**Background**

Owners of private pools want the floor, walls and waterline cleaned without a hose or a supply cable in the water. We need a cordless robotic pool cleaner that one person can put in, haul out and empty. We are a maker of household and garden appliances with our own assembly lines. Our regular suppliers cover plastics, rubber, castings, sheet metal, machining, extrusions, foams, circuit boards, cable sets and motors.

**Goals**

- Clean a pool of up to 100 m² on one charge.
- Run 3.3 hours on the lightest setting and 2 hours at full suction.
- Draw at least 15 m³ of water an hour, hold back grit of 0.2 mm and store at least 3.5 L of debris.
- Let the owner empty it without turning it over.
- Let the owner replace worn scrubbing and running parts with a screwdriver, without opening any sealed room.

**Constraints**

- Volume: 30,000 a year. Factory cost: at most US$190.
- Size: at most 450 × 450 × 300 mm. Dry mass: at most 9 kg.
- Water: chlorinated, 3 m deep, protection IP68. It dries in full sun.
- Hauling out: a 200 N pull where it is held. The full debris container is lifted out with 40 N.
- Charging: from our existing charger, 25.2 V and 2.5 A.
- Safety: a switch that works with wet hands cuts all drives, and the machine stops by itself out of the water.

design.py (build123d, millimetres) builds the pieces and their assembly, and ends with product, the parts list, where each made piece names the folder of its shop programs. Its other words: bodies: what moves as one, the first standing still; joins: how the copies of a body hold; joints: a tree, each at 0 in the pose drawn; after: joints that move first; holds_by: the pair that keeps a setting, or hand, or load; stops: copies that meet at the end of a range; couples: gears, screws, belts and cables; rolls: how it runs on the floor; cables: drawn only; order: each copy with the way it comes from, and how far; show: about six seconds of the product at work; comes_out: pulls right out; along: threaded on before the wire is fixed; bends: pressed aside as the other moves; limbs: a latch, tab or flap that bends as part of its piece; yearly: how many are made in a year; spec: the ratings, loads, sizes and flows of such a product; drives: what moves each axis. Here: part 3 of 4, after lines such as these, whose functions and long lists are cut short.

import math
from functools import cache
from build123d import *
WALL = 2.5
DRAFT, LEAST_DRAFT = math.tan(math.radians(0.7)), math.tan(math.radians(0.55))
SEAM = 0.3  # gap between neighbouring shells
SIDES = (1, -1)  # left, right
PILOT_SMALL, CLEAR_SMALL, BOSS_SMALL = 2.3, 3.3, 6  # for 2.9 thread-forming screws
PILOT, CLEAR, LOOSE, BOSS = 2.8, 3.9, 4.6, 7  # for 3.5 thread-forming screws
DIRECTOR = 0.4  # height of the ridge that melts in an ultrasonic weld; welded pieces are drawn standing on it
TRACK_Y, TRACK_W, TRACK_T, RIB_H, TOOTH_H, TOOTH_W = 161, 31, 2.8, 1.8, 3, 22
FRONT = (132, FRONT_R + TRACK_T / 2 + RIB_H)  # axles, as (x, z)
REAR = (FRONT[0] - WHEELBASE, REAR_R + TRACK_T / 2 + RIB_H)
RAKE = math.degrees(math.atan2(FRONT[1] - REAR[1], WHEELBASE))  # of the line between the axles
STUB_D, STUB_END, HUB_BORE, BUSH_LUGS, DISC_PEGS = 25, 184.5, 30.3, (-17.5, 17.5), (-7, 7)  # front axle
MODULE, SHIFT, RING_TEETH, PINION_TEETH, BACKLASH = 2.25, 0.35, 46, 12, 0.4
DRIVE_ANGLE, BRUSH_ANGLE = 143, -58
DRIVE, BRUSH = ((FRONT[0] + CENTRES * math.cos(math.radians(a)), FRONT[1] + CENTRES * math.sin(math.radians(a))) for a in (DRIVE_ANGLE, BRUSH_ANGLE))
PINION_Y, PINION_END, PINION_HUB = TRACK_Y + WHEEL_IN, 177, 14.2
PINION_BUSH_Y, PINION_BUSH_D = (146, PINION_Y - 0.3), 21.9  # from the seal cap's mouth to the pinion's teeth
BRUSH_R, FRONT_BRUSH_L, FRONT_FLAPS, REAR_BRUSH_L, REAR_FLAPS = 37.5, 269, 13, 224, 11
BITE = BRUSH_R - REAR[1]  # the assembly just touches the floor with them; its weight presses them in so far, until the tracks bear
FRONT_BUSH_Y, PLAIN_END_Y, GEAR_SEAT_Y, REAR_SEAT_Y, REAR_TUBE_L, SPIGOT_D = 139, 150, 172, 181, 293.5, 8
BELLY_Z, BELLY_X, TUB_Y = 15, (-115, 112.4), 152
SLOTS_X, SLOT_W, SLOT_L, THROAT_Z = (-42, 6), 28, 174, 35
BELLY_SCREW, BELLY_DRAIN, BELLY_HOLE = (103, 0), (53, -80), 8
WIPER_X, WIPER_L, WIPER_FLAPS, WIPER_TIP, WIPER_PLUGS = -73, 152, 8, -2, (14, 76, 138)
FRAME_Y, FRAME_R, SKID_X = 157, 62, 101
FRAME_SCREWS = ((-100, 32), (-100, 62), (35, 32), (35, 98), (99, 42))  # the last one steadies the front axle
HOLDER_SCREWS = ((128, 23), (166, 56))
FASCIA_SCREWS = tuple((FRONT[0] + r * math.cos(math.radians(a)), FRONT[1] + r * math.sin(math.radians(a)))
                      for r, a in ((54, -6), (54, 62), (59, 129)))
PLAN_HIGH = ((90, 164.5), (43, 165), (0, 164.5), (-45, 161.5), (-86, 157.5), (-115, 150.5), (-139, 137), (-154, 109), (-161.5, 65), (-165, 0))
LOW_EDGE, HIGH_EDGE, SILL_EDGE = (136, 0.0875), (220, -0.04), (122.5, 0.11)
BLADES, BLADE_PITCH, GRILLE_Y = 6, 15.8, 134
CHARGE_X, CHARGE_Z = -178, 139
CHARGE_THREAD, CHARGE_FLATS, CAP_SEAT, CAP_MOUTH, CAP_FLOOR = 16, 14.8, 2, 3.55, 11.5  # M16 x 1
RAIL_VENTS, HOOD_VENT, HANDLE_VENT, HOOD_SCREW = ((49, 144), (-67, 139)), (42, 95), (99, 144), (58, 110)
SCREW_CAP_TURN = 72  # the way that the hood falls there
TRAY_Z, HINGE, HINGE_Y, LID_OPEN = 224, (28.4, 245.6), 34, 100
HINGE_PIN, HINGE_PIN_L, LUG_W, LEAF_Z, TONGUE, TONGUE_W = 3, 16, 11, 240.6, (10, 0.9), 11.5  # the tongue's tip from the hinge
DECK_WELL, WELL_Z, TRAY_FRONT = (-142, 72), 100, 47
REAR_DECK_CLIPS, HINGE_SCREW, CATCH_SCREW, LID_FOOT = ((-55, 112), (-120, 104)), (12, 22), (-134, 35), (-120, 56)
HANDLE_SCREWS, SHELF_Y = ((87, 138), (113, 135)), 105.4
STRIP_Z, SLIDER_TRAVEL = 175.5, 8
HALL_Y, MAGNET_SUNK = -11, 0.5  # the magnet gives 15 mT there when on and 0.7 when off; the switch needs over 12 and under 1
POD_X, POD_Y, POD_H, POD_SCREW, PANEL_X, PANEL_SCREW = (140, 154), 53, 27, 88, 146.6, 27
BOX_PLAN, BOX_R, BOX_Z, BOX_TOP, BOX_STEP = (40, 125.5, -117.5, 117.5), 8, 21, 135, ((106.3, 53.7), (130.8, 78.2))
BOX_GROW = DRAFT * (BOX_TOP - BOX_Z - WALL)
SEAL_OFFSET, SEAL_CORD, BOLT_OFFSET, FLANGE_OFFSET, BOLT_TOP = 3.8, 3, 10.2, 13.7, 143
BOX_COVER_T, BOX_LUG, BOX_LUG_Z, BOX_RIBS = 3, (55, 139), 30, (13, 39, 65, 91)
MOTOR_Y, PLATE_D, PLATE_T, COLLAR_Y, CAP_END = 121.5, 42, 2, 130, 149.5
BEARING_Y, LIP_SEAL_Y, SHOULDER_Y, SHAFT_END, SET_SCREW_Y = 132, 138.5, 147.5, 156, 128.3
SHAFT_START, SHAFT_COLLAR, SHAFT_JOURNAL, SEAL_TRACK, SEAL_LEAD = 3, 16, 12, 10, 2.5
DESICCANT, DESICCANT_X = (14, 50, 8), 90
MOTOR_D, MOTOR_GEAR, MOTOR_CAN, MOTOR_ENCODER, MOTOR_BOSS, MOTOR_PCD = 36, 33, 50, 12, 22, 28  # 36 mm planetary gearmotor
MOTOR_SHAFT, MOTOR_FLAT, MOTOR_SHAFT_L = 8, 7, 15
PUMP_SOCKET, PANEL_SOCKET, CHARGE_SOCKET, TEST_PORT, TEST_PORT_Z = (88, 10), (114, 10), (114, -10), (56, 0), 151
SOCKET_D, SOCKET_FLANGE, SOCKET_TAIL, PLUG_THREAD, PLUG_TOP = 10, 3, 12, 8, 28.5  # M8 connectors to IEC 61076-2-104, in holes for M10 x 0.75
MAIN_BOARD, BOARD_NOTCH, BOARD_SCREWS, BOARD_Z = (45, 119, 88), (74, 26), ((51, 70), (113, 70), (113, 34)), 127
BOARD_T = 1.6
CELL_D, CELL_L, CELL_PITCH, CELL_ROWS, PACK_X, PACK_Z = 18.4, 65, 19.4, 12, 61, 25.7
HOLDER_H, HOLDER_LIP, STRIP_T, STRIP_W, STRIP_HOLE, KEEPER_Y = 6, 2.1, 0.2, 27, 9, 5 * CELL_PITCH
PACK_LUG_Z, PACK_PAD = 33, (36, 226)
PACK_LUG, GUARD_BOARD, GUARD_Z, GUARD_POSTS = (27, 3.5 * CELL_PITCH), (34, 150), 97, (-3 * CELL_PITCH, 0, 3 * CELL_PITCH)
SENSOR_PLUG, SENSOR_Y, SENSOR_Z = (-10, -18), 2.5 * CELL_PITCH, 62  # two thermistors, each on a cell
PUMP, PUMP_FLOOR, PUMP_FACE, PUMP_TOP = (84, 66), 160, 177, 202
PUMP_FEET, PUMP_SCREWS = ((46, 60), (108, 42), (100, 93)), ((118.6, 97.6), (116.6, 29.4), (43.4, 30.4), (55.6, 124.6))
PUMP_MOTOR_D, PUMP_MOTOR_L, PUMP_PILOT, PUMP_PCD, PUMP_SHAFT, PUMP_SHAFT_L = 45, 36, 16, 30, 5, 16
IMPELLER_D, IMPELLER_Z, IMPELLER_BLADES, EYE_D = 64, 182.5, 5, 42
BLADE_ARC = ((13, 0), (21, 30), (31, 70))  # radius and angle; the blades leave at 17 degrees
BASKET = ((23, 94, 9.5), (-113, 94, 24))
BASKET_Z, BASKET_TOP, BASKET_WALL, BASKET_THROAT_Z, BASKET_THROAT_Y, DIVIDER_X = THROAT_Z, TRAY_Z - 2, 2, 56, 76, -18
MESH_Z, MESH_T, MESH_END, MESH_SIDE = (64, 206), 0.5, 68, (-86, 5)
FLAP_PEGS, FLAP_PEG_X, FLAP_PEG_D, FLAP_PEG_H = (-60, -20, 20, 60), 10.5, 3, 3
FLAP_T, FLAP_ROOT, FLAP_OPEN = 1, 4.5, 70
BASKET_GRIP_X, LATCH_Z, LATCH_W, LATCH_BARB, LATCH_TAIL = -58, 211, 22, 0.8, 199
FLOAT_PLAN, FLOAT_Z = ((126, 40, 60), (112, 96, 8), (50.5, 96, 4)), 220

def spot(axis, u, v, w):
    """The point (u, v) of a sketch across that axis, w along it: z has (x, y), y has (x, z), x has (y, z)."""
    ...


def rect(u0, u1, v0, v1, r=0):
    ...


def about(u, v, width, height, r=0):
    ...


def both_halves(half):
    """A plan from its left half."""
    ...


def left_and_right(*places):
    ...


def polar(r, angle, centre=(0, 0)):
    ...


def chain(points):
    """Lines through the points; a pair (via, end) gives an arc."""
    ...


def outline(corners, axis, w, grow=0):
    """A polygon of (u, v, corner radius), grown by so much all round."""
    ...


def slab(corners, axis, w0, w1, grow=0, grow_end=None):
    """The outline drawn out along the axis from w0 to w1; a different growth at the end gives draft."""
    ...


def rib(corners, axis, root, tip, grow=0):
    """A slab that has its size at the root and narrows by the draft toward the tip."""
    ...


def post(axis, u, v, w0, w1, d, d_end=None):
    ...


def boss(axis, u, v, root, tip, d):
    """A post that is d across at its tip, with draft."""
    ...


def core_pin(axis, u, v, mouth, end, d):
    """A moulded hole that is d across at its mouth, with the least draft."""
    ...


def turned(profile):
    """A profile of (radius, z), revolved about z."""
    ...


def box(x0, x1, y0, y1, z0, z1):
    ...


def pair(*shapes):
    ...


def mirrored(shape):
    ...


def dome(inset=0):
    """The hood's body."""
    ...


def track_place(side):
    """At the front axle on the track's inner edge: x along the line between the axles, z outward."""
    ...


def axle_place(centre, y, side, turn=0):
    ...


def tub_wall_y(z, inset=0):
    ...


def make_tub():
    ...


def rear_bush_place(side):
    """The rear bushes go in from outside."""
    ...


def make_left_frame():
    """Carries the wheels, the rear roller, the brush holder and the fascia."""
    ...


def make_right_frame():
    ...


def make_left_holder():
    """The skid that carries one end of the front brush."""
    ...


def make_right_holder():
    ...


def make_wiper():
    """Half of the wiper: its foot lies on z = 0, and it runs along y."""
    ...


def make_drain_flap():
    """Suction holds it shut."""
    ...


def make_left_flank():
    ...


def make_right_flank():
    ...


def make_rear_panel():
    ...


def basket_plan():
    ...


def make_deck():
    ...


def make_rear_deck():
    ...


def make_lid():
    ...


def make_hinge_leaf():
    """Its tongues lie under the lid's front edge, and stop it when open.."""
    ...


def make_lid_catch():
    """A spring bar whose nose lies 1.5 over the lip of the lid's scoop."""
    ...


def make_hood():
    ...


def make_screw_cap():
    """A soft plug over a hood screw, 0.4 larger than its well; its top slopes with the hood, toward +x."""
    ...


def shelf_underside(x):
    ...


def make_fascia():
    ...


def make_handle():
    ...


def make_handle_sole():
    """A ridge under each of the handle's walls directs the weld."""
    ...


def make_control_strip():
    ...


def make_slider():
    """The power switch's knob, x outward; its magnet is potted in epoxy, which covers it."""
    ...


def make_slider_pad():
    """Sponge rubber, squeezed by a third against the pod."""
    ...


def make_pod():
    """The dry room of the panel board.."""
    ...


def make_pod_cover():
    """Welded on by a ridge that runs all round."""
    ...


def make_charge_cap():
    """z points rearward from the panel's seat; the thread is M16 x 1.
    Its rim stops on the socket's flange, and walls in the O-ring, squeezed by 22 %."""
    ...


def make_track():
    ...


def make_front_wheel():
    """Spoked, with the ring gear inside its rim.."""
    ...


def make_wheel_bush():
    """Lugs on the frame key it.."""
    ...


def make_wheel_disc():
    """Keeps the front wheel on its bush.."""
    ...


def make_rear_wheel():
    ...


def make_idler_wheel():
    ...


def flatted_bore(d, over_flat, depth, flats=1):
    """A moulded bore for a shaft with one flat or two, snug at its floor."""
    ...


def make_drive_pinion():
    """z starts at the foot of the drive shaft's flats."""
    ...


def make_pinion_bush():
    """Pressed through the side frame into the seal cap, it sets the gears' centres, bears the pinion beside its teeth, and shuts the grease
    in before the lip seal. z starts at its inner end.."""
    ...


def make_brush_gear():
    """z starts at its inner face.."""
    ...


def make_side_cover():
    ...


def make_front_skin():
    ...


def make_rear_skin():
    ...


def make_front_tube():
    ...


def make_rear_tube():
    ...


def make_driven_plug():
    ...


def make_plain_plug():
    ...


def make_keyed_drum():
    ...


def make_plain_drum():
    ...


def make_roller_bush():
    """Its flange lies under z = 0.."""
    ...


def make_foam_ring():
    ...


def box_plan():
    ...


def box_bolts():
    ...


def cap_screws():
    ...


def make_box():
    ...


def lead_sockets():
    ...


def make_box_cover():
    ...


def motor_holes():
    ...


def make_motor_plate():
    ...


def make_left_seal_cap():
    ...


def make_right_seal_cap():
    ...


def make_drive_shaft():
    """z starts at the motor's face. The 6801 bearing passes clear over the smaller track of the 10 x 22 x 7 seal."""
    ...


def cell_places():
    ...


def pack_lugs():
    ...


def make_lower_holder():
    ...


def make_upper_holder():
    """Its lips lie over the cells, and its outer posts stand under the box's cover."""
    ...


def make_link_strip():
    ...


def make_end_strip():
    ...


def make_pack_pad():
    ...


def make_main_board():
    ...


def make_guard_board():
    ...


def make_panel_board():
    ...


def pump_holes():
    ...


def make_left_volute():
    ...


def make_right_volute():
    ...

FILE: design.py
@cache
def make_left_pump_cover():
    top, end = PUMP_TOP + WALL, GRILLE_Y - WALL - SEAM
    with BuildPart() as cover:
        add(slab([(-9.4, end), (60, end, 3), (66, 116, 8), (82, 104.5, 20), (125.5, 104.5, 8), (125.5, 20.5, 12), (33.5, 20.5, 12),
                  (33.5, 92.4, 19)], "z", PUMP_TOP, top))
        add(Pos(*PUMP, PUMP_TOP) * turned([(0, 0), (EYE_D / 2 + WALL, 0), (EYE_D / 2 + WALL, 5), (0, 5)]))
        add(Pos(*PUMP, PUMP_TOP) * turned([(0, 0), (EYE_D / 2, 0), (EYE_D / 2, 3), (EYE_D / 2 + 1.5, 5), (0, 5)]), mode=Mode.SUBTRACT)
        add(boss("z", *HOOD_SCREW, top - 1, TRAY_Z - WALL, BOSS))
        add([core_pin("z", *HOOD_SCREW, TRAY_Z - WALL, top, PILOT), *(post("z", x, y, PUMP_TOP, top, CLEAR_SMALL) for x, y in PUMP_SCREWS)],
            mode=Mode.SUBTRACT)
    return cover.part


def make_right_pump_cover():
    return mirrored(make_left_pump_cover())


@cache
def make_left_impeller():
    """Turns clockwise, seen from above; at 1900 rpm and 0.14 N m it gives 160 L/min against 0.6 m. A flat drives it, and its screw
    has thread locker. z starts at its disc."""
    top, hub = PUMP_TOP - 1.5 - IMPELLER_Z, PUMP_FACE + PUMP_SHAFT_L - IMPELLER_Z
    middle = Edge.make_three_point_arc(*(Vector(*polar(*point)) for point in BLADE_ARC))

    def section(half, z):
        at = lambda share, way: middle @ share + (middle % share).cross(Vector(0, 0, way * half)) + Vector(0, 0, z)
        nose, tail = z / 2000, 1 - z / 2000
        return chain([at(nose, 1), (at(0.5, 1), at(tail, 1)), at(tail, -1), (at(0.5, -1), at(nose, -1))])

    with BuildPart() as impeller:
        add([post("z", 0, 0, 0, WALL, IMPELLER_D), boss("z", 0, 0, 1, hub + WALL, 9.6)])
        with PolarLocations(0, IMPELLER_BLADES):
            add(Solid.make_loft([section(1, 1), section(0.75, top)], ruled=True))
        add(flatted_bore(PUMP_SHAFT, PUMP_SHAFT - 0.5, hub), mode=Mode.SUBTRACT)
        add(post("z", 0, 0, 0, top, 3.2), mode=Mode.SUBTRACT)
    return impeller.part


def make_right_impeller():
    """Turns anticlockwise: its driver's DIR pin is tied high, the left one's low."""
    return mirrored(make_left_impeller())


# ---------------------------------------------------------------- basket and float

def basket_body(inset=0):
    return slab(basket_plan(), "z", BASKET_Z + inset, BASKET_TOP, -DRAFT * (BASKET_TOP - BASKET_Z - inset) - inset, -inset)


def basket_wall_places():
    """For each mesh panel: its place on the wall's inner face (x along the wall, z outward) and its width."""
    z = sum(MESH_Z) / 2
    less, (front, half, _), (rear, *_) = BASKET_WALL + DRAFT * (BASKET_TOP - z), *BASKET
    place = lambda x, y, way: Location(Plane((x, y, z), x_dir=(-way[1], way[0], 0), z_dir=(*way, -DRAFT)))
    ends = [(place(front - less, 0, (1, 0)), 2 * MESH_END), (place(rear + less, 0, (-1, 0)), 2 * MESH_END)]
    return ends + [(place(sum(MESH_SIDE) / 2, side * (half - less), (0, side)), MESH_SIDE[1] - MESH_SIDE[0]) for side in SIDES]


def mesh_panel(width):
    """Nylon mesh of 180 microns."""
    with BuildPart() as panel:
        with BuildSketch():
            RectangleRounded(width, MESH_Z[1] - MESH_Z[0], 4)
        extrude(amount=MESH_T)
    return panel.part


def make_end_mesh():
    return mesh_panel(2 * MESH_END)


def make_side_mesh():
    return mesh_panel(MESH_SIDE[1] - MESH_SIDE[0])


def mesh_windows(width, depth):
    """Four openings in the frame before a panel."""
    w, h = (width - 14) / 2, (MESH_Z[1] - MESH_Z[0] - 14) / 2
    return [slab(about(u * (w + 6) / 2, v * (h + 6) / 2, w, h, 3), "z", MESH_T, depth, 0, 0.1 * (depth - MESH_T)) for u in SIDES for v in SIDES]

def basket_throat(x, out=0):
    rows = ((BASKET_Z + out / 2, SLOT_W - 3, SLOT_L - 9), (BASKET_THROAT_Z - BASKET_WALL + out, SLOT_W - 4, 2 * BASKET_THROAT_Y))
    return Solid.make_loft([outline(about(x, 0, w, length), "z", z, out) for z, w, length in rows], ruled=True)


def flap_hinge(x):
    """The x of a flap's pegs, on the divider's side of its throat."""
    return x - math.copysign(FLAP_PEG_X, x - DIVIDER_X)


def catch_windows(depth=BASKET[0][1] + 1):
    half = LATCH_W / 2 + 0.4
    return pair(box(BASKET_GRIP_X - half, BASKET_GRIP_X + half, BASKET[0][1] - BASKET_WALL - 0.3, depth, LATCH_Z - 3, LATCH_Z))


def flap_peg():
    """Its point directs the weld."""
    r, end = FLAP_PEG_D / 2, FLAP_PEG_H - DIRECTOR
    return turned([(0, 0), (r, 0), (r, end), (0.6, end), (0.2, FLAP_PEG_H), (0, FLAP_PEG_H)])


def make_basket():
    floor, half = BASKET_Z + BASKET_WALL, BASKET[0][1]
    with BuildPart() as basket:
        add(basket_body())
        add(basket_body(BASKET_WALL), mode=Mode.SUBTRACT)
        add([basket_throat(x, BASKET_WALL) for x in SLOTS_X])
        add([basket_throat(x) for x in SLOTS_X], mode=Mode.SUBTRACT)
        for x in SLOTS_X:
            way = math.copysign(1, x - DIVIDER_X)
            add(box(x - way * 6, x + way * 10.8, 1 - BASKET_THROAT_Y, BASKET_THROAT_Y - 1, BASKET_THROAT_Z - 3, BASKET_THROAT_Z), mode=Mode.SUBTRACT)
            add([Pos(flap_hinge(x), y, BASKET_THROAT_Z) * flap_peg() for y in FLAP_PEGS])
        add(pair(*(rib(rect(DIVIDER_X + way * 1.2, DIVIDER_X + way * 3.2, half - 9, half - 3), "z", floor - 1, MESH_Z[0] - 2) for way in SIDES)))  # guides of the divider
        for place, width in basket_wall_places():
            add([place * tool for tool in (mesh_panel(width), *mesh_windows(width, 3))], mode=Mode.SUBTRACT)
        add(catch_windows(), mode=Mode.SUBTRACT)
    return basket.part


def make_inlet_flap():
    """x starts at its pegs and runs to its free edge."""
    with BuildPart() as flap:
        with BuildSketch():
            with Locations((9.25, 0)):
                RectangleRounded(27.5, 2 * BASKET_THROAT_Y + 4, 2)
            with Locations(*((0, y) for y in FLAP_PEGS)):
                Circle(FLAP_PEG_D / 2 - 0.25, mode=Mode.SUBTRACT)  # stretched over the pegs
        extrude(amount=FLAP_T)
    return flap.part


def make_flap_strip():
    """Welded down on to the pegs' points, it clamps the root of an inlet flap"""
    with BuildPart() as strip:
        with BuildSketch(Plane.XY.offset(FLAP_T)):
            RectangleRounded(2 * FLAP_ROOT - 2, 2 * BASKET_THROAT_Y - 4, 2)
        extrude(amount=FLAP_PEG_H)
        add([post("z", 0, y, 0, FLAP_PEG_H, FLAP_PEG_D + 0.05) for y in FLAP_PEGS], mode=Mode.SUBTRACT)
    return strip.part


def make_divider():
    """x across the basket, y up from its floor."""
    height = BASKET_TOP - BASKET_Z - BASKET_WALL - 0.2
    top = BASKET[0][1] - BASKET_WALL - 0.25
    with BuildPart() as divider:
        add(slab([(-top + DRAFT * height, 0, 1), (top - DRAFT * height, 0, 1), (top, height, 1), (-top, height, 1)], "z", -1, 1))
    return divider.part


def basket_latch():
    """It hooks in from outside, so that the basket's weight draws it shut; a fingertip under its tail, before the sunk mesh, lifts it off."""
    top, face = BASKET_TOP + BASKET_WALL, BASKET[0][1] + 0.05
    barb = face - DRAFT * (BASKET_TOP - LATCH_Z) - 0.05 - LATCH_BARB
    section = [(face - 1, top), (face - 1, BASKET_TOP), (face, BASKET_TOP), (face, LATCH_Z - 0.1), (barb, LATCH_Z - 0.1), (barb, LATCH_Z - 0.8),
               (face + 0.2, LATCH_Z - 3.4), (face + 1.1, LATCH_TAIL), (face + 2.3, LATCH_TAIL), (face + 2, top - 1), (face + 1, top)]
    return slab(section, "x", BASKET_GRIP_X - LATCH_W / 2, BASKET_GRIP_X + LATCH_W / 2)


def make_basket_cover():
    """The basket is lifted by the web between its two pockets; deep ribs carry the load out to the latches."""
    top, inner = BASKET_TOP + BASKET_WALL, BASKET[0][1] - BASKET_WALL - 0.6
    pockets = [about(BASKET_GRIP_X + way * 17, 0, 24, 70, 8) for way in SIDES]
    beam = slab([(25, top), (25, BASKET_TOP - 17), (40, BASKET_TOP - 17), (inner - 1.5, BASKET_TOP - 7), (inner, BASKET_TOP - 3),
                 (inner, top)], "x", -99, 0)
    with BuildPart() as cover:
        add(slab(basket_plan(), "z", BASKET_TOP, top))
        add([rib(pocket, "z", BASKET_TOP, BASKET_TOP - 20, BASKET_WALL) for pocket in pockets])
        add(pair(*(beam & rib(about(BASKET_GRIP_X + way * 8, 0, 1.8, 200), "z", BASKET_TOP, BASKET_TOP - 18) for way in SIDES)))
        add([rib(pocket, "z", top, BASKET_TOP - 18) for pocket in pockets], mode=Mode.SUBTRACT)
        add(pair(basket_latch()))
        add([rib(about(u, 0, 1.6, 100), "z", BASKET_TOP, BASKET_TOP - 3)
             for u in (BASKET[0][0] - BASKET_WALL - 1.05, BASKET[1][0] + BASKET_WALL + 1.05)])
        add([rib(about(DIVIDER_X + way * 2, 0, 1.6, 60), "z", BASKET_TOP, BASKET_TOP - 3) for way in SIDES])
    return cover.part


def make_float():
    """Closed-cell foam in the hood. In water it leaves 5 N of weight, which bears between the axles, and it turns the cleaner upright."""
    with BuildPart() as block:
        add(slab(both_halves(FLOAT_PLAN), "z", FLOAT_Z, 255, 0, -1.2))
        add(dome(WALL), mode=Mode.INTERSECT)
    return block.part


# ---------------------------------------------------------------- bought parts

def revolved(profile, *cuts):
    with BuildPart() as part:
        add(turned(profile))
        if cuts:
            add(list(cuts), mode=Mode.SUBTRACT)
    return part.part


def cross_recess(top, size):
    return [slab(about(0, 0, *sizes), "z", top - 0.4 * size, top) for sizes in ((size, 0.22 * size), (0.22 * size, size))]


def make_tapping_screw(d, length):
    r, high = 0.945 * d, 0.83 * d
    return revolved([(0, -length), (0.1 * d, -length), (d / 2, 0.8 * d - length), (d / 2, 0), (r, 0), (r, 0.55 * high), (0.67 * r, high), (0, high)],
                    *cross_recess(high, d))


def make_pan_screw(d, length):
    r, high = {3: (2.8, 2.4), 4: (4, 3.1)}[d]
    return revolved([(0, -length), (0.38 * d, -length), (d / 2, 0.12 * d - length), (d / 2, 0), (r, 0), (r, 0.45 * high), (0.6 * r, high), (0, high)],
                    *cross_recess(high, d))


def make_set_screw():
    return revolved([(0, -4), (1.15, -4), (1.5, -3.65), (1.5, 0), (0, 0)], post("z", 0, 0, -1.5, 0, 1.6))


def make_ring(bore, outside, height):
    return revolved([(bore / 2, 0), (outside / 2, 0), (outside / 2, height), (bore / 2, height)])


def make_hinge_pin():
    """ISO 8746, with its head on z = 0; its three grooves are left off"""
    r = HINGE_PIN / 2
    return revolved([(0, -HINGE_PIN_L), (0.76 * r, -HINGE_PIN_L), (r, 0.9 - HINGE_PIN_L), (r, 0), (2.6, 0), (2, 1.1), (1, 1.7), (0, 1.8)])


def make_magnet():
    return revolved([(0, 0), (3, 0), (3, 3), (0, 3)])


def make_o_ring(bore, cord):
    with BuildPart() as ring:
        Torus((bore + cord) / 2, cord / 2)
    return ring.part


def make_box_seal():
    """An O-ring as it lies in the box's groove."""
    path = outline(box_plan(), "z", 0, BOX_GROW + SEAL_OFFSET)
    with BuildPart() as seal:
        with BuildSketch(Plane(path @ 0, z_dir=path % 0)):
            Circle(SEAL_CORD / 2)
        sweep(path=path)
    return seal.part


def make_lip_seal():
    """10 x 22 x 7, with two lips and grease between them; its open side faces +z."""
    r = SEAL_TRACK / 2
    return revolved([(10.6, 0), (11, 0.7), (11, 6.3), (10.6, 7), (9.6, 7), (9.3, 6.65), (9.3, 2), (7.1, 2), (6.75, 2.9), (7.1, 3.9), (7.5, 5.6),
                     (7.1, 6.65), (6.6, 6.65), (r, 5), (6.4, 2), (6.4, 1.3), (r, 0.7), (r, 0.3), (6.5, 0)])


def make_cell():
    r = CELL_D / 2
    return revolved([(0, 0), (r - 0.4, 0), (r, 0.5), (r, CELL_L - 1.7), (r - 0.4, CELL_L - 1.2), (3.3, CELL_L - 1.2), (3.3, CELL_L), (0, CELL_L)])


def make_gearmotor():
    """Its face lies on z = 0."""
    r, can, end = MOTOR_D / 2, -MOTOR_GEAR - MOTOR_CAN, -MOTOR_GEAR - MOTOR_CAN - MOTOR_ENCODER
    profile = [(0, end), (r - 2, end), (r - 2, can), (r - 0.3, can), (r - 0.3, -MOTOR_GEAR), (r, -MOTOR_GEAR), (r, 0), (MOTOR_BOSS / 2, 0),
               (MOTOR_BOSS / 2, PLATE_T), (MOTOR_SHAFT / 2 + 0.03, PLATE_T), (MOTOR_SHAFT / 2 + 0.03, -12), (0, -12)]
    return revolved(profile, *(post("z", x, y, -7, 0, 3) for x, y in motor_holes()))


def motor_shaft(d, flat, root, start, length, *cuts):
    return revolved([(0, root), (d / 2, root), (d / 2, length - 0.4), (d / 2 - 0.4, length), (0, length)], box(flat - d / 2, d, -d, d, start, length),
                    *cuts)


def make_gearmotor_shaft():
    return motor_shaft(MOTOR_SHAFT - 0.03, MOTOR_FLAT - 0.015, -11.9, 3, MOTOR_SHAFT_L)


def make_pump_motor():
    """Its face lies on z = 0."""
    r = PUMP_MOTOR_D / 2
    profile = [(0, -PUMP_MOTOR_L), (r - 1.5, -PUMP_MOTOR_L), (r, 1.5 - PUMP_MOTOR_L), (r, 0), (PUMP_PILOT / 2, 0), (PUMP_PILOT / 2, 2),
               (PUMP_SHAFT / 2 + 0.03, 2), (PUMP_SHAFT / 2 + 0.03, -25), (0, -25)]
    return revolved(profile, *(post("z", x - PUMP[0], y - PUMP[1], -7, 0, 3) for x, y in pump_holes()))


def make_pump_shaft():
    return motor_shaft(PUMP_SHAFT, PUMP_SHAFT - 0.5, -24.9, 4, PUMP_SHAFT_L, post("z", 0, 0, PUMP_SHAFT_L - 6, PUMP_SHAFT_L, 3))


def hexagon(across_flats, z0, z1):
    return slab([polar(across_flats / math.sqrt(3), 60 * k) for k in range(6)], "z", z0, z1)


def make_nut(d, across_flats, height):
    with BuildPart() as nut:
        add(hexagon(across_flats, 0, height))
        add(post("z", 0, 0, 0, height, d), mode=Mode.SUBTRACT)
    return nut.part


def make_lead_socket():
    """M8, fitted from the front; its sealing ring lies on z = 0, and its pigtail is potted in."""
    r, floor = SOCKET_D / 2, SOCKET_FLANGE - 7
    return revolved([(0, -SOCKET_TAIL), (r - 0.5, -SOCKET_TAIL), (r, 0.5 - SOCKET_TAIL), (r, 0), (6.5, 0), (6.5, SOCKET_FLANGE - 0.4),
                     (6.1, SOCKET_FLANGE), (PLUG_THREAD / 2, SOCKET_FLANGE), (PLUG_THREAD / 2, floor), (2.7, floor), (2.7, SOCKET_FLANGE - 0.5),
                     (0, SOCKET_FLANGE - 0.5)])


def make_lead_plug():
    """M8, moulded on to its lead; z = 0 is the socket's seat, and a hexagon turns its threaded ring."""
    r, tip, face = PLUG_THREAD / 2, SOCKET_FLANGE - 6.5, SOCKET_FLANGE
    with BuildPart() as plug:
        add(turned([(0, face), (2.8, face), (2.8, tip), (r - 0.4, tip), (r, tip + 0.4), (r, face), (4.4, face), (4.4, face + 6), (5, face + 6.5),
                    (5, face + 17), (3.2, PLUG_TOP), (0, PLUG_TOP)]))
        add(hexagon(9, face + 0.5, face + 5.5))
    return plug.part


def make_thermistor():
    """A film sensor as it lies on a cell, toward +x."""
    with BuildPart() as sensor:
        add(make_ring(CELL_D, CELL_D + 1, 12))
        add(box(0, CELL_D, -2.5, 2.5, 0, 12), mode=Mode.INTERSECT)
    return sensor.part


def make_relief_valve():
    """M10 x 1, with its sealing ring on z = 0. The water's pressure holds it shut; gas from a failing cell lifts its disc, and leaves by four ports."""
    ports = [post(axis, 0, 7, -8, 8, 4) for axis in "xy"]
    with BuildPart() as valve:
        add(turned([(3, -15), (4.4, -15), (5, -14.4), (5, 0), (6.8, 0), (6.8, 10), (5.8, 11), (0, 11), (0, 3.5), (3, 3.5)]))
        add(hexagon(14, 1.2, 4.4).cut(post("z", 0, 0, 0, 5, 10)))
        add(ports, mode=Mode.SUBTRACT)
    return valve.part


def make_charge_socket():
    """M16 x 1 on both sides of its flange, which lies on z = 0; two flats key it in the panel, and the lead is potted into its tail."""
    return revolved([(0, -14), (6.5, -14), (6.5, -7), (8, -7), (8, 0), (11.5, 0), (11.5, CAP_SEAT), (7.5, CAP_SEAT), (7.5, 4.3), (8, 4.3), (8, 8.4),
                     (5.5, 8.4), (5.5, 2), (1, 2), (1, 7), (0, 7)], *(box(way * CHARGE_FLATS / 2, way * 9, -9, 9, -8, 0) for way in SIDES))


def make_desiccant():
    with BuildPart() as bag:
        Box(*DESICCANT, align=(Align.CENTER, Align.CENTER, Align.MIN))
        fillet(bag.edges().filter_by(Axis.Y), 2.5)
    return bag.part


# ---------------------------------------------------------------- places

def facing(axis, u, v, w, way=1):
    """At a spot, with z along that axis, or against it."""
    return Location(Plane(spot(axis, u, v, w), x_dir=(0, 1, 0) if axis == "x" else (1, 0, 0), z_dir=spot(axis, 0, 0, way)))


def on_both_sides(places, y, way=1):
    """Screw places (x, z) at that distance from the middle, left ones first; way is 1 for heads outside."""
    return [facing("y", x, z, side * (y(z) if callable(y) else y), side * way) for side in SIDES for x, z in places]


def upright(places, z, way=1):
    return [facing("z", x, y, z, way) for x, y in places]


def pinion_place(centre, angle, y, side):
    """A pinion whose teeth stand in the ring gear's spaces."""
    bearing = side * (RAKE - angle)
    return axle_place(centre, y, side, bearing - bearing * RING_TEETH / PINION_TEETH)


def drive_place(y, side):
    return pinion_place(DRIVE, DRIVE_ANGLE, y, side)


def brush_place(y, side=1):
    return pinion_place(BRUSH, BRUSH_ANGLE, 0, 1) * Rot(90 - 90 * side, 0, 0) * Pos(0, 0, y)


def motor_place(side, y=MOTOR_Y):
    return facing("y", *DRIVE, side * y, side)


def cell_place(k, x, y):
    """Each group of four stands the other way up."""
    return facing("z", PACK_X + x, y, PACK_Z) if k // 4 % 2 else facing("z", PACK_X + x, y, PACK_Z + CELL_L, -1)


def flap_place(x):
    return Location((flap_hinge(x), 0, BASKET_THROAT_Z), 180 * (x < DIVIDER_X))


SOCKET = facing("x", 0, CHARGE_Z, CHARGE_X, -1)
SLIDER = Pos(POD_X[1] + 0.4, 0, STRIP_Z)
PUMPS = left_and_right(PUMP)
LEAD_SOCKETS = upright(lead_sockets(), BOX_TOP + BOX_COVER_T)
SENSORS = [Location((PACK_X - CELL_PITCH / 2, side * SENSOR_Y, SENSOR_Z), side * 135) for side in SIDES]
SCREW_PLACES = {  # by size: where the heads bear
    "Frame screw": on_both_sides(FRAME_SCREWS, lambda z: tub_wall_y(z, WALL), -1),
    "Holder screw": on_both_sides(HOLDER_SCREWS, FRAME_Y + WALL),
    "Fascia screw": on_both_sides(FASCIA_SCREWS, FRAME_Y + WALL),
    "Lug screw": upright(left_and_right(BOX_LUG), BOX_LUG_Z + 3),
    "Box screw": upright(box_bolts(), BOLT_TOP + BOX_COVER_T),
    "Foot screw": upright(left_and_right(*PUMP_FEET), PUMP_FLOOR + WALL),
    "Deck screw": upright(left_and_right(DECK_WELL), WELL_Z + WALL),
    "Disc screw": on_both_sides([FRONT], STUB_END + WALL),
    "Rear screw": on_both_sides([REAR], REAR_SEAT_Y + WALL + 1.3),
    "Gear screw": on_both_sides([BRUSH], GEAR_SEAT_Y + WALL)[:1],
    "Belly screw": upright([BELLY_SCREW], BOX_Z - WALL, -1),
    "Hood screw": upright(left_and_right(HOOD_SCREW), TRAY_Z + WALL),
    "Handle screw": [facing("z", x, y, shelf_underside(x), -1) for x, y in left_and_right(*HANDLE_SCREWS)],
    "Cap screw": on_both_sides(cap_screws(), COLLAR_Y + 3),
    "Pack screw": upright(pack_lugs(), PACK_LUG_Z + WALL),
    "Volute screw": upright([(x, side * y) for side in SIDES for x, y in PUMP_SCREWS], PUMP_TOP + WALL),
    "Pod screw": [facing("x", side * POD_SCREW, STRIP_Z, POD_X[0], -1) for side in SIDES],
    "Leaf screw": upright(left_and_right(HINGE_SCREW), LEAF_Z, -1),
    "Catch screw": upright(left_and_right(CATCH_SCREW), TRAY_Z + WALL),
    "Main board screw": upright(left_and_right(*BOARD_SCREWS), BOARD_Z, -1),
    "Guard board screw": upright([(PACK_X, y) for y in GUARD_POSTS], GUARD_Z + BOARD_T),
    "Panel board screw": [facing("x", side * PANEL_SCREW, STRIP_Z, PANEL_X - BOARD_T, -1) for side in SIDES],
    "Gearmotor screw": [motor_place(side) * Pos(x, y, PLATE_T) for side in SIDES for x, y in motor_holes()],
    "Pump motor screw": upright([(x, side * y) for side in SIDES for x, y in pump_holes()], PUMP_FACE + WALL),
    "Impeller screw": upright(PUMPS, PUMP_FACE + PUMP_SHAFT_L + WALL),
    "Pinion screw": on_both_sides([DRIVE], SHAFT_END + WALL),
}

if __name__ == "__main__":
    screw, long_screw, small_screw, board_screw, panel_screw = (make_tapping_screw(*size)
                                                                for size in ((3.5, 13), (3.5, 16), (2.9, 9.5), (2.9, 8), (2.2, 6.5)))
    m3_screw, long_m3_screw, m4_screw, set_screw = make_pan_screw(3, 6), make_pan_screw(3, 8), make_pan_screw(4, 10), make_set_screw()
    left_frame, left_holder, left_flank, left_volute, left_pump_cover, left_impeller = make_left_frame(), make_left_holder(), make_left_flank(), make_left_volute(), make_left_pump_cover(), make_left_impeller()
    wiper, screw_cap, hinge_pin = make_wiper(), make_screw_cap(), make_hinge_pin()
    track, front_wheel, wheel_bush, wheel_disc, pinion, side_cover = make_track(), make_front_wheel(), make_wheel_bush(), make_wheel_disc(), make_drive_pinion(), make_side_cover()
    roller_bush, foam_ring, washer = make_roller_bush(), make_foam_ring(), make_ring(3.7, 11, 0.8)
    gearmotor, gearmotor_shaft, motor_plate, drive_shaft = make_gearmotor(), make_gearmotor_shaft(), make_motor_plate(), make_drive_shaft()
    inner_ring, outer_ring, lip_seal, cap_seal = make_ring(12, 14.9, 5), make_ring(15, 21, 5), make_lip_seal(), make_o_ring(PLATE_D, 2)
    lead_socket, lead_nut, lead_plug, pinion_bush = make_lead_socket(), make_nut(SOCKET_D, 12, 2.5), make_lead_plug(), make_pinion_bush()
    cell, link_strip, end_strip, thermistor = make_cell(), make_link_strip(), make_end_strip(), make_thermistor()
    pump_motor, pump_shaft, end_mesh, side_mesh = make_pump_motor(), make_pump_shaft(), make_end_mesh(), make_side_mesh()
    inlet_flap, flap_strip = make_inlet_flap(), make_flap_strip()
    here, walls = Pos(0, 0, BITE), basket_wall_places()
    assembly = Compound(children=[
        here * make_tub(),  # Tub-1
        here * left_frame,  # Left frame-1
        here * make_right_frame(),  # Right frame-1
        here * left_holder,  # Left brush holder-1
        here * make_right_holder(),  # Right brush holder-1
        *[here * Pos(WIPER_X, y, BELLY_Z) * wiper for y in (SEAM / 2, -SEAM / 2 - WIPER_L)],  # Wiper
        here * make_drain_flap(),  # Drain flap-1
        here * left_flank,  # Left flank-1
        here * make_right_flank(),  # Right flank-1
        here * make_rear_panel(),  # Rear panel-1
        here * make_deck(),  # Deck-1
        here * make_rear_deck(),  # Rear deck-1
        here * make_lid(),  # Lid-1
        here * make_hinge_leaf(),  # Hinge leaf-1
        *[here * facing("y", *HINGE, side * (HINGE_Y + LUG_W), side) * hinge_pin for side in SIDES],  # Hinge pin
        here * make_lid_catch(),  # Lid catch-1
        here * make_hood(),  # Hood-1
        *[here * Location((x, y, TRAY_Z + WALL + 3.2), math.copysign(SCREW_CAP_TURN, y)) * screw_cap for x, y in left_and_right(HOOD_SCREW)],  # Screw cap
        here * make_fascia(),  # Fascia-1
        here * make_handle(),  # Handle-1
        here * make_handle_sole(),  # Handle sole-1
        here * make_control_strip(),  # Control strip-1
        here * SLIDER * make_slider(),  # Slider-1
        here * SLIDER * facing("x", 11, 0, -0.9) * make_slider_pad(),  # Slider pad-1
        here * SLIDER * facing("x", 0, 0, MAGNET_SUNK) * make_magnet(),  # Magnet-1
        here * make_pod(),  # Pod-1
        here * make_pod_cover(),  # Pod cover-1
        here * facing("x", 0, STRIP_Z, PANEL_X - BOARD_T) * make_panel_board(),  # Panel board-1
        here * SOCKET * make_charge_socket(),  # Charging socket-1
        here * SOCKET * Pos(0, 0, -2 * WALL) * make_nut(16, 19, WALL),  # Socket nut-1
        here * SOCKET * Pos(0, 0, (CAP_SEAT + CAP_MOUTH) / 2) * make_o_ring(15, 2),  # Socket seal-1
        here * SOCKET * make_charge_cap(),  # Charging cap-1
        *[here * track_place(side) * track for side in SIDES],  # Track
        *[here * track_place(side) * front_wheel for side in SIDES],  # Front wheel
        *[here * track_place(side) * wheel_bush for side in SIDES],  # Wheel bush
        *[here * axle_place(FRONT, STUB_END, side) * wheel_disc for side in SIDES],  # Wheel disc
        here * axle_place(REAR, TRACK_Y, -1) * make_rear_wheel(),  # Rear wheel-1
        here * axle_place(REAR, TRACK_Y, 1) * make_idler_wheel(),  # Idler wheel-1
        *[here * axle_place(REAR, REAR_SEAT_Y + WALL + 0.5, side) * washer for side in SIDES],  # Rear washer
        *[here * drive_place(SHOULDER_Y, side) * pinion for side in SIDES],  # Drive pinion
        *[here * motor_place(side, PINION_BUSH_Y[0]) * pinion_bush for side in SIDES],  # Pinion bush
        here * brush_place(PINION_Y) * make_brush_gear(),  # Brush gear-1
        *[here * track_place(side) * side_cover for side in SIDES],  # Side cover
        here * brush_place(0) * make_front_skin(),  # Front brush-1
        here * brush_place(0) * make_front_tube(),  # Front tube-1
        here * brush_place(FRONT_BRUSH_L / 2) * make_driven_plug(),  # Driven plug-1
        here * brush_place(FRONT_BRUSH_L / 2, -1) * make_plain_plug(),  # Plain plug-1
        here * axle_place(REAR, 0, 1) * make_rear_skin(),  # Rear brush-1
        here * axle_place(REAR, 0, 1) * make_rear_tube(),  # Rear tube-1
        here * axle_place(REAR, REAR_TUBE_L / 2, -1) * make_keyed_drum(),  # Keyed drum-1
        here * axle_place(REAR, REAR_TUBE_L / 2, 1) * make_plain_drum(),  # Plain drum-1
        *[here * axle_place(REAR, REAR_BRUSH_L / 2 + 1, side) * foam_ring for side in SIDES],  # Foam ring
        *[here * place * roller_bush for place in (*(axle_place(BRUSH, FRONT_BUSH_Y, side) for side in SIDES), *map(rear_bush_place, SIDES))],  # Roller bush
        here * make_box(),  # Box-1
        here * make_box_cover(),  # Box cover-1
        here * Pos(0, 0, BOX_TOP - SEAL_CORD * 0.39) * make_box_seal(),  # Box seal-1
        *[here * motor_place(side) * gearmotor for side in SIDES],  # Gearmotor
        *[here * drive_place(MOTOR_Y, side) * gearmotor_shaft for side in SIDES],  # Gearmotor shaft
        *[here * motor_place(side) * motor_plate for side in SIDES],  # Motor plate
        *[here * drive_place(MOTOR_Y, side) * drive_shaft for side in SIDES],  # Drive shaft
        *[here * drive_place(SET_SCREW_Y, side) * facing("x", 0, 0, MOTOR_FLAT - MOTOR_SHAFT / 2 + 4) * set_screw for side in SIDES],  # Set screw
        here * motor_place(1) * make_left_seal_cap(),  # Left seal cap-1
        here * motor_place(-1) * make_right_seal_cap(),  # Right seal cap-1
        *[here * motor_place(side, BEARING_Y) * inner_ring for side in SIDES],  # Bearing inner ring
        *[here * motor_place(side, BEARING_Y) * outer_ring for side in SIDES],  # Bearing outer ring
        *[here * motor_place(side, LIP_SEAL_Y) * lip_seal for side in SIDES],  # Lip seal
        *[here * motor_place(side, COLLAR_Y - 1.35) * cap_seal for side in SIDES],  # Cap seal
        *[here * place * lead_socket for place in LEAD_SOCKETS[:2]],  # Pump socket
        here * LEAD_SOCKETS[2] * lead_socket,  # Panel socket-1
        here * LEAD_SOCKETS[3] * lead_socket,  # Charge lead socket-1
        *[here * place * lead_nut for place in upright(lead_sockets(), BOX_TOP, -1)],  # Lead socket nut
        *[here * place * lead_plug for place in LEAD_SOCKETS[:2]],  # Pump plug
        here * LEAD_SOCKETS[2] * lead_plug,  # Panel plug-1
        here * LEAD_SOCKETS[3] * lead_plug,  # Charge lead plug-1
        here * Pos(*TEST_PORT, TEST_PORT_Z) * make_relief_valve(),  # Relief valve-1
        here * Pos(DESICCANT_X, 0, BOX_Z + WALL) * make_desiccant(),  # Desiccant-1
        here * facing("z", 0, 0, BOARD_Z + BOARD_T, -1) * make_main_board(),  # Main board-1
        here * Pos(PACK_X, 0, GUARD_Z) * make_guard_board(),  # Guard board-1
        *[here * cell_place(k, x, y) * cell for k, (x, y) in enumerate(cell_places())],  # Cell
        here * Pos(PACK_X, 0, PACK_LUG_Z - HOLDER_H / 2) * make_lower_holder(),  # Lower cell holder-1
        here * Pos(PACK_X, 0, PACK_Z + CELL_L - 2 - HOLDER_H) * make_upper_holder(),  # Upper cell holder-1
        *[here * Pos(PACK_X, rows * CELL_PITCH, PACK_Z + (CELL_L if rows % 4 else -STRIP_T)) * link_strip for rows in (-4, -2, 0, 2, 4)],  # Link strip
        *[here * Pos(PACK_X, rows * CELL_PITCH, PACK_Z + CELL_L) * end_strip for rows in (-5, 5)],  # End strip
        *[here * place * thermistor for place in SENSORS],  # Thermistor
        here * Pos(PACK_X, 0, BOX_Z + WALL) * make_pack_pad(),  # Pack pad-1
        here * left_volute,  # Left volute-1
        here * make_right_volute(),  # Right volute-1
        here * left_pump_cover,  # Left pump cover-1
        here * make_right_pump_cover(),  # Right pump cover-1
        *[here * place * pump_motor for place in upright(PUMPS, PUMP_FACE)],  # Pump motor
        *[here * place * pump_shaft for place in upright(PUMPS, PUMP_FACE)],  # Pump shaft
        here * Pos(*PUMPS[0], IMPELLER_Z) * left_impeller,  # Left impeller-1
        here * Pos(*PUMPS[1], IMPELLER_Z) * make_right_impeller(),  # Right impeller-1
        here * make_basket(),  # Basket-1
        *[here * place * end_mesh for place, _ in walls[:2]],  # End mesh
        *[here * place * side_mesh for place, _ in walls[2:]],  # Side mesh
        *[here * flap_place(x) * inlet_flap for x in SLOTS_X],  # Inlet flap
        *[here * flap_place(x) * flap_strip for x in SLOTS_X],  # Flap strip
        here * facing("x", 0, BASKET_Z + BASKET_WALL, DIVIDER_X) * make_divider(),  # Divider-1
        here * make_basket_cover(),  # Basket cover-1
        here * make_float(),  # Float-1
        *[here * place * screw for place in SCREW_PLACES["Frame screw"]],  # Frame screw
        *[here * place * screw for place in SCREW_PLACES["Holder screw"]],  # Holder screw
        *[here * place * screw for place in SCREW_PLACES["Fascia screw"]],  # Fascia screw
        *[here * place * screw for place in SCREW_PLACES["Lug screw"]],  # Lug screw
        *[here * place * screw for place in SCREW_PLACES["Box screw"]],  # Box screw
        *[here * place * screw for place in SCREW_PLACES["Foot screw"]],  # Foot screw
        *[here * place * screw for place in SCREW_PLACES["Deck screw"]],  # Deck screw
        *[here * place * screw for place in SCREW_PLACES["Disc screw"]],  # Disc screw
        *[here * place * screw for place in SCREW_PLACES["Rear screw"]],  # Rear screw
        *[here * place * screw for place in SCREW_PLACES["Gear screw"]],  # Gear screw
        *[here * place * screw for place in SCREW_PLACES["Belly screw"]],  # Belly screw
        *[here * place * long_screw for place in SCREW_PLACES["Hood screw"]],  # Hood screw
        *[here * place * long_screw for place in SCREW_PLACES["Handle screw"]],  # Handle screw
        *[here * place * small_screw for place in SCREW_PLACES["Cap screw"]],  # Cap screw
        *[here * place * small_screw for place in SCREW_PLACES["Pack screw"]],  # Pack screw
        *[here * place * small_screw for place in SCREW_PLACES["Volute screw"]],  # Volute screw
        *[here * place * small_screw for place in SCREW_PLACES["Pod screw"]],  # Pod screw
        *[here * place * small_screw for place in SCREW_PLACES["Leaf screw"]],  # Leaf screw

        *[here * place * small_screw for place in SCREW_PLACES["Catch screw"]],  # Catch screw
        *[here * place * board_screw for place in SCREW_PLACES["Main board screw"]],  # Main board screw
        *[here * place * board_screw for place in SCREW_PLACES["Guard board screw"]],  # Guard board screw
        *[here * place * panel_screw for place in SCREW_PLACES["Panel board screw"]],  # Panel board screw
        *[here * place * m3_screw for place in SCREW_PLACES["Gearmotor screw"]],  # Gearmotor screw
        *[here * place * long_m3_screw for place in SCREW_PLACES["Pump motor screw"]],  # Pump motor screw
        *[here * place * m3_screw for place in SCREW_PLACES["Impeller screw"]],  # Impeller screw
        *[here * place * m4_screw for place in SCREW_PLACES["Pinion screw"]],  # Pinion screw
    ])


# ---------------------------------------------------------------- the product

WHITE, TEAL, LIGHT_GREY, GREY, DARK_GREY, BLACK = "#f1f2f0 plastic", "#14b4b4 plastic", "#cfd1d3 plastic", "#bdbbb7 plastic", "#55585a plastic", "black plastic"
MADE = (  # material, finish, pieces
    ("ASA", WHITE, ("Tub", "Left frame", "Right frame", "Left brush holder", "Right brush holder", "Deck", "Rear deck", "Lid", "Hood", "Fascia",
                    "Handle", "Handle sole")),
    ("ASA", TEAL, ("Left flank", "Right flank", "Rear panel", "Slider")),
    ("ASA", LIGHT_GREY, ("Side cover",)),
    ("PC", "#8a8f92 translucent plastic", ("Control strip",)),  # smoked: the lamps shine through it
    ("PC", "clear", ("Pod", "Pod cover")),
    ("PC-ABS", BLACK, ("Box", "Box cover", "Left seal cap", "Right seal cap", "Charging cap", "Left volute", "Right volute", "Left pump cover",
                       "Right pump cover")),
    ("PC-ABS V0", BLACK, ("Lower cell holder", "Upper cell holder")),
    ("acetal (POM)", WHITE, ("Lid catch", "Wheel bush", "Wheel disc", "Drive pinion", "Brush gear", "Roller bush")),
    ("HDPE", WHITE, ("Pinion bush",)),
    ("acetal (POM)", DARK_GREY, ("Rear wheel", "Idler wheel")),
    ("PBT-GF30", DARK_GREY, ("Front wheel", "Keyed drum", "Plain drum")),
    ("PBT-GF30", LIGHT_GREY, ("Hinge leaf", "Driven plug", "Plain plug")),
    ("PP-GF30", BLACK, ("Left impeller", "Right impeller")),
    ("PP", LIGHT_GREY, ("Basket", "Flap strip", "Divider", "Basket cover")),
    ("PVC", GREY, ("Front tube", "Rear tube")),
    ("TPU", "#c6c4c0 rubber", ("Track",)),
    ("TPE", "#b4b2ae rubber", ("Front brush", "Rear brush")),
    ("TPE", "#d8d8d6 rubber", ("Wiper", "Drain flap")),
    ("silicone", "#d8d8d6 rubber", ("Inlet flap",)),
    ("TPE", "#f1f2f0 rubber", ("Screw cap",)),
    ("foam", "black rubber", ("Slider pad",)),
    ("foam", "#aeadab rubber", ("Foam ring",)),
    ("foam", "#e8e8e4 rubber", ("Float", "Pack pad")),
    ("fabric", "#e4e4e0 plastic", ("End mesh", "Side mesh")),
    ("stainless steel 304", "stainless steel", ("Motor plate",)),
    ("stainless steel 316", "stainless steel", ("Drive shaft",)),
    ("FR4", "green plastic", ("Main board", "Guard board", "Panel board")),
)
SCREW_SIZES = {
    "TAPPING 3.5x13": ("Frame", "Holder", "Fascia", "Lug", "Box", "Foot", "Deck", "Disc", "Rear", "Gear", "Belly"),
    "TAPPING 3.5x16": ("Hood", "Handle"),
    "TAPPING 2.9x9.5": ("Cap", "Pack", "Volute", "Pod", "Leaf", "Catch"),
    "TAPPING 2.9x8": ("Main board", "Guard board"),
    "TAPPING 2.2x6.5": ("Panel board",),
    # The screws with metric threads go in with thread locker.
    "ISO7045 M3x6": ("Gearmotor", "Impeller"),
    "ISO7045 M3x8": ("Pump motor",),
    "ISO7045 M4x10": ("Pinion",),
    "ISO4026 M3x4": ("Set",),
}
GEARMOTOR = "planetary gear motor 36 mm, 24 V, 27:1, 100 rpm, 0.5 N m, 0.6 A, with Hall encoder"
PUMP_MOTOR = "potted brushless motor 45 mm, 24 V, 45 W, 2200 rpm, 0.15 N m, IP68, with double lip seal and brass inserts"
LEADS = {"Pump": "3 poles, 60 V, 3 A", "Panel": "6 poles, 30 V, 1.5 A", "Charge lead": "4 poles, 30 V, 3 A"}  # none fits another's socket
CELL_STRIP = "punched nickel-plated steel strip 27 x 0.2 for spot welding to 18650 cells"
UP, DOWN, FORWARD, REARWARD = [0, 0, 1], [0, 0, -1], [1, 0, 0], [-1, 0, 0]
ACROSS = [0, 1, 0]


def placed(x, y, z):
    """A point of the chassis, in the assembly."""
    return [round(c, 3) for c in (x, y, z + BITE)]


def thread(male, d, pitch, start, end):
    return {"male": male, "d": d, "pitch": pitch, "from": list(start), "to": list(end)}


def bought(name, material, finish, grams, *threads):
    return {"bought": name, "material": material, "finish": finish, "grams": grams, **({"threads": list(threads)} if threads else {})}


def all_pieces():
    pieces = {name: {"folder": name.lower().replace(" ", "_"), "material": material, "finish": finish}
              for material, finish, names in MADE for name in names}
    pieces |= {f"{name} screw": {"bought": size, "material": "stainless steel 316", "finish": "stainless steel"}
               for size, names in SCREW_SIZES.items() for name in names}
    pieces |= {
        "Hinge pin": bought("grooved pin 3 x 16, round head, A4, ISO 8746", "stainless steel 316", "stainless steel", 1.1),
        "Magnet": {"bought": "MAGNET 6x3"},
        "Cell": bought("lithium-ion cell 18650, 3.6 V, 2750 mAh, nickel-plated steel can", "steel DC01", "#3a6ea8 plastic", 46),
        "Link strip": bought(f"{CELL_STRIP}, four cells long", "steel DC01", "nickel", 3),
        "End strip": bought(f"{CELL_STRIP}, two cells long", "steel DC01", "nickel", 1.3),
        "Bearing inner ring": {"bought": "BEARING 6801"},
        "Bearing outer ring": {"bought": "BEARING 6801"},
        "Cap seal": {"bought": "ORING 42x2", "material": "rubber EPDM"},
        "Socket seal": {"bought": "ORING 15x2", "material": "rubber EPDM"},
        "Box seal": bought("EPDM O-ring 205 x 3, 50 Shore A, laid in its groove", "rubber EPDM", "black rubber", 5),
        "Lip seal": bought("rotary shaft seal 10 x 22 x 7, type AS, double lip, FKM, stainless spring, greased", "rubber FKM", "black rubber", 4),
        "Rear washer": bought("large washer ISO7093 M3.5, 11 x 0.8, A4", "stainless steel 316", "stainless steel", 0.5),
        "Gearmotor": bought(GEARMOTOR, "mild steel S235", "zinc steel", 345,
                            *(thread(False, 3, 0.5, (x, y, 0), (x, y, -7)) for x, y in motor_holes())),
        "Gearmotor shaft": bought(GEARMOTOR, "steel C45", "steel", 10),
        "Pump motor": bought(PUMP_MOTOR, "PBT-GF30", BLACK, 250,
                             *(thread(False, 3, 0.5, (x - PUMP[0], y - PUMP[1], 0), (x - PUMP[0], y - PUMP[1], -7)) for x, y in pump_holes())),
        "Pump shaft": bought(PUMP_MOTOR, "stainless steel 316", "stainless steel", 6,
                             thread(False, 3, 0.5, (0, 0, PUMP_SHAFT_L), (0, 0, PUMP_SHAFT_L - 6))),
        "Lead socket nut": bought("panel nut M10 x 0.75, hexagon 12, A4", "stainless steel 316", "stainless steel", 1,
                                  thread(False, SOCKET_D, 0.75, (0, 0, 0), (0, 0, 2.5))),
        "Relief valve": bought("one-way pressure relief valve M10 x 1 with sealing ring, opens at 0.2 bar from inside, IP68", "PA6", BLACK, 3,
                               thread(True, 10, 1, (0, 0, 0), (0, 0, -15))),
        "Thermistor": bought("film thermistor, NTC 10k, B 3435, with lead", "PET", "#c8902c plastic", 0.2),
        "Desiccant": bought("silica gel sachet 5 g, self-adhesive", "fabric", WHITE, 5),
        "Charging socket": bought("potted charging socket M16 x 1, two poles, 30 V 5 A, IP68", "PA6", BLACK, 9,
                                  thread(True, 16, 1, (0, 0, 0), (0, 0, -7)), thread(True, 16, 1, (0, 0, 4.3), (0, 0, 8.4))),
        "Socket nut": bought("nylon panel nut M16 x 1, hexagon 19", "PA6", BLACK, 0.5, thread(False, 16, 1, (0, 0, 0), (0, 0, WALL))),
    }
    for name, poles in LEADS.items():
        pieces[f"{name} socket"] = bought(f"circular connector M8, {poles}, panel socket with sealing ring and pigtail, A4, IP68",
                                          "stainless steel 316", "stainless steel", 6, thread(True, SOCKET_D, 0.75, (0, 0, 0), (0, 0, -SOCKET_TAIL)),
                                          thread(False, PLUG_THREAD, 1, (0, 0, SOCKET_FLANGE), (0, 0, SOCKET_FLANGE - 7)))
        pieces[f"{name} plug"] = bought(f"circular cable plug M8, {poles}, straight, moulded on, IP68", "PA6", BLACK, 4,
                                        thread(True, PLUG_THREAD, 1, (0, 0, SOCKET_FLANGE), (0, 0, SOCKET_FLANGE - 6.5)))
    pieces["Belly screw"]["finish"] = "blackened steel"
    pieces["Charging cap"]["threads"] = [thread(False, CHARGE_THREAD, 1, (0, 0, CAP_MOUTH), (0, 0, CAP_FLOOR - 1.6))]
    pieces["Box cover"]["threads"] = [thread(False, 10, 1, (*TEST_PORT, TEST_PORT_Z), (*TEST_PORT, BOX_TOP))]
    pieces["Drive shaft"]["threads"] = [thread(False, 4, 0.7, (0, 0, SHAFT_END - MOTOR_Y), (0, 0, SHAFT_END - MOTOR_Y - 10)),
                                        thread(False, 3, 0.5, (SHAFT_COLLAR / 2, 0, SET_SCREW_Y - MOTOR_Y),
                                               (MOTOR_SHAFT / 2, 0, SET_SCREW_Y - MOTOR_Y))]
    pieces["Lid catch"]["flexible"] = True
    return pieces


def copies(name, first=1, last=None):
    """Name-first to Name-last; of a screw, all of them if no end is given."""
    return [f"{name}-{k}" for k in range(first, (last or len(SCREW_PLACES[name])) + 1)]


def half_of(name, k):
    """The left (1) or right (2) copies of a screw."""
    count = len(SCREW_PLACES[name]) // 2
    return copies(name, (k - 1) * count + 1, k * count)


def put(what, way=None, travel=30):
    return {"put": what if isinstance(what, list) else [what], **({"from": way, "travel": travel} if way else {})}


def group(name, *steps):
    return {"group": name, "steps": list(steps)}


HANDS = ((1, "Left", [0, 1, 0], [0, -1, 0]), (2, "Right", [0, -1, 0], [0, 1, 0]))  # number, name, outward, inward


def frame_steps(k, hand, out, inward):
    return [put(f"{hand} frame-1", out, 50), put(half_of("Frame screw", k), inward)]


def roller_steps():
    """The rollers go in before the running gear, as they are changed: the front one from below with its holders, the rear one from behind."""
    left, right = (out for _, _, out, _ in HANDS)
    return [
        *(group(f"{hand} holder", put(f"{hand} brush holder-1"), put(f"Roller bush-{k}", inward)) for k, hand, _, inward in HANDS),
        group("front roller", put("Front tube-1"), put("Front brush-1", ACROSS, 280), put("Driven plug-1", left, 40), put("Plain plug-1", right, 40),
              put("@Left holder", left, 45), put("@Right holder", right)),
        put("@front roller", DOWN, 90), *(put(half_of("Holder screw", k), out) for k, _, out, _ in HANDS),
        group("rear roller", put("Rear tube-1"), put("Rear brush-1", ACROSS, 280), put("Plain drum-1", left, 45), put("Keyed drum-1", right, 45),
              put("Foam ring-1", left, 80), put("Foam ring-2", right, 80)),
        put("@rear roller", REARWARD, 90), put("Roller bush-3", left, 40), put("Roller bush-4", right, 40),
    ]


def cartridge_steps(k, hand, out, inward):
    """The bearing is pressed on to the bare shaft by its inner ring, the cap is pushed over it by hand, and the seal goes in last."""
    return [group(f"{hand} shaft", put(f"Drive shaft-{k}"), put([f"Bearing outer ring-{k}", f"Bearing inner ring-{k}"], out)),
            group(f"{hand} cap", put(f"{hand} seal cap-1"), put(f"Cap seal-{k}", inward)),
            group(f"{hand} cartridge", put([f"Gearmotor-{k}", f"Gearmotor shaft-{k}"]), put(f"Motor plate-{k}", out),
                  put(half_of("Gearmotor screw", k), out), put(f"@{hand} shaft", out),
                  put(f"Set screw-{k}", list(drive_place(0, out[1]).x_axis.direction), 10), put(f"@{hand} cap", out, 40), put(f"Lip seal-{k}", out))]


def pump_steps(k, hand):
    return [group(f"{hand} pump", put(f"{hand} volute-1"), put([f"Pump motor-{k}", f"Pump shaft-{k}"], DOWN, 45),
                  put(half_of("Pump motor screw", k), UP, 40)),
            put(f"@{hand} pump", UP, 60), put(copies("Foot screw")[k - 1::2], UP, 60), put(f"{hand} impeller-1", UP), put(f"Impeller screw-{k}", UP),
            put(f"{hand} pump cover-1", UP), put(half_of("Volute screw", k), UP), put(f"Pump plug-{k}", UP)]


def flank_step(hand, side):
    """A flank is hooked under the deck's skirt and swung in."""
    return {"put": [f"{hand} flank-1"], "turn": {"at": placed(0, side * PLAN_HIGH[2][1], HIGH_EDGE[0]), "axis": [side, 0, -side * 0.04], "angle": 8},
            "path": [[-1, 0, -4], [0, 80 * side, -20]]}


def running_gear_steps(k, hand, out, inward):
    names = (f"Wheel bush-{k}", f"Drive pinion-{k}", f"Pinion screw-{k}", *(("Brush gear-1", "Gear screw-1") if k == 1 else ()), f"Front wheel-{k}",
             f"Wheel disc-{k}", f"Disc screw-{k}",
             "Idler wheel-1" if k == 1 else "Rear wheel-1", f"Rear washer-{k}", f"Rear screw-{k}", f"Track-{k}", f"Side cover-{k}")
    return [put(name, out, 50) for name in names]


ORDER = [
    put("Tub-1"), put("Wiper-1", DOWN), put("Wiper-2", DOWN), put("Drain flap-1", DOWN, 90),
    *frame_steps(*HANDS[0]), *frame_steps(*HANDS[1]),
    group("battery", put("Lower cell holder-1"), put(copies("Cell", 1, 2 * CELL_ROWS), UP, 20), put("Upper cell holder-1", UP),
          put([*copies("Link strip", 1, 5)[1::2], *copies("End strip", 1, 2)], UP),
          put(copies("Link strip", 1, 5)[::2], DOWN), put(copies("Thermistor", 1, 2), REARWARD), put("Guard board-1", UP),
          put(copies("Guard board screw"), UP)),
    *cartridge_steps(*HANDS[0]), *cartridge_steps(*HANDS[1]),
    group("box lid", put("Box cover-1"), put([*copies("Pump socket", 1, 2), "Panel socket-1", "Charge lead socket-1"], UP),
          put(copies("Lead socket nut", 1, 4), DOWN), put("Main board-1", DOWN), put(copies("Main board screw"), DOWN)),
    group("sealed box", put("Box-1"), put(["Pack pad-1", "Desiccant-1"], UP, 130), put("@battery", UP, 130), put(copies("Pack screw"), UP, 130),
          *(step for k, hand, out, _ in HANDS for step in (put(f"@{hand} cartridge", out, 120), put(half_of("Cap screw", k), out))),
          put("Box seal-1", UP), put("@box lid", UP), put(copies("Box screw"), UP), put("Relief valve-1", UP)),
    # The box is tested through the valve's port, and stays shut. The pinion bushes locate it before its screws go in.
    put("@sealed box", UP, 140), *(put(f"Pinion bush-{k}", out) for k, _, out, _ in HANDS), put(copies("Lug screw"), UP, 150),
    put("Belly screw-1", DOWN),
    *pump_steps(1, "Left"), *pump_steps(2, "Right"),
    group("basket", put("Basket-1"), put("End mesh-1", REARWARD), put("End mesh-2", FORWARD),
          *(put(f"Side mesh-{k}", inward) for k, _, _, inward in HANDS),
          put(copies("Inlet flap", 1, 2), UP, 180), put(copies("Flap strip", 1, 2), UP, 180), put("Divider-1", UP, 190), put("Basket cover-1", UP)),
    put("@basket", UP, 200),
    group("rear wall", put("Rear panel-1"), put("Charging socket-1", REARWARD), put("Socket nut-1", FORWARD), put("Socket seal-1", REARWARD),
          put("Charging cap-1", REARWARD)),
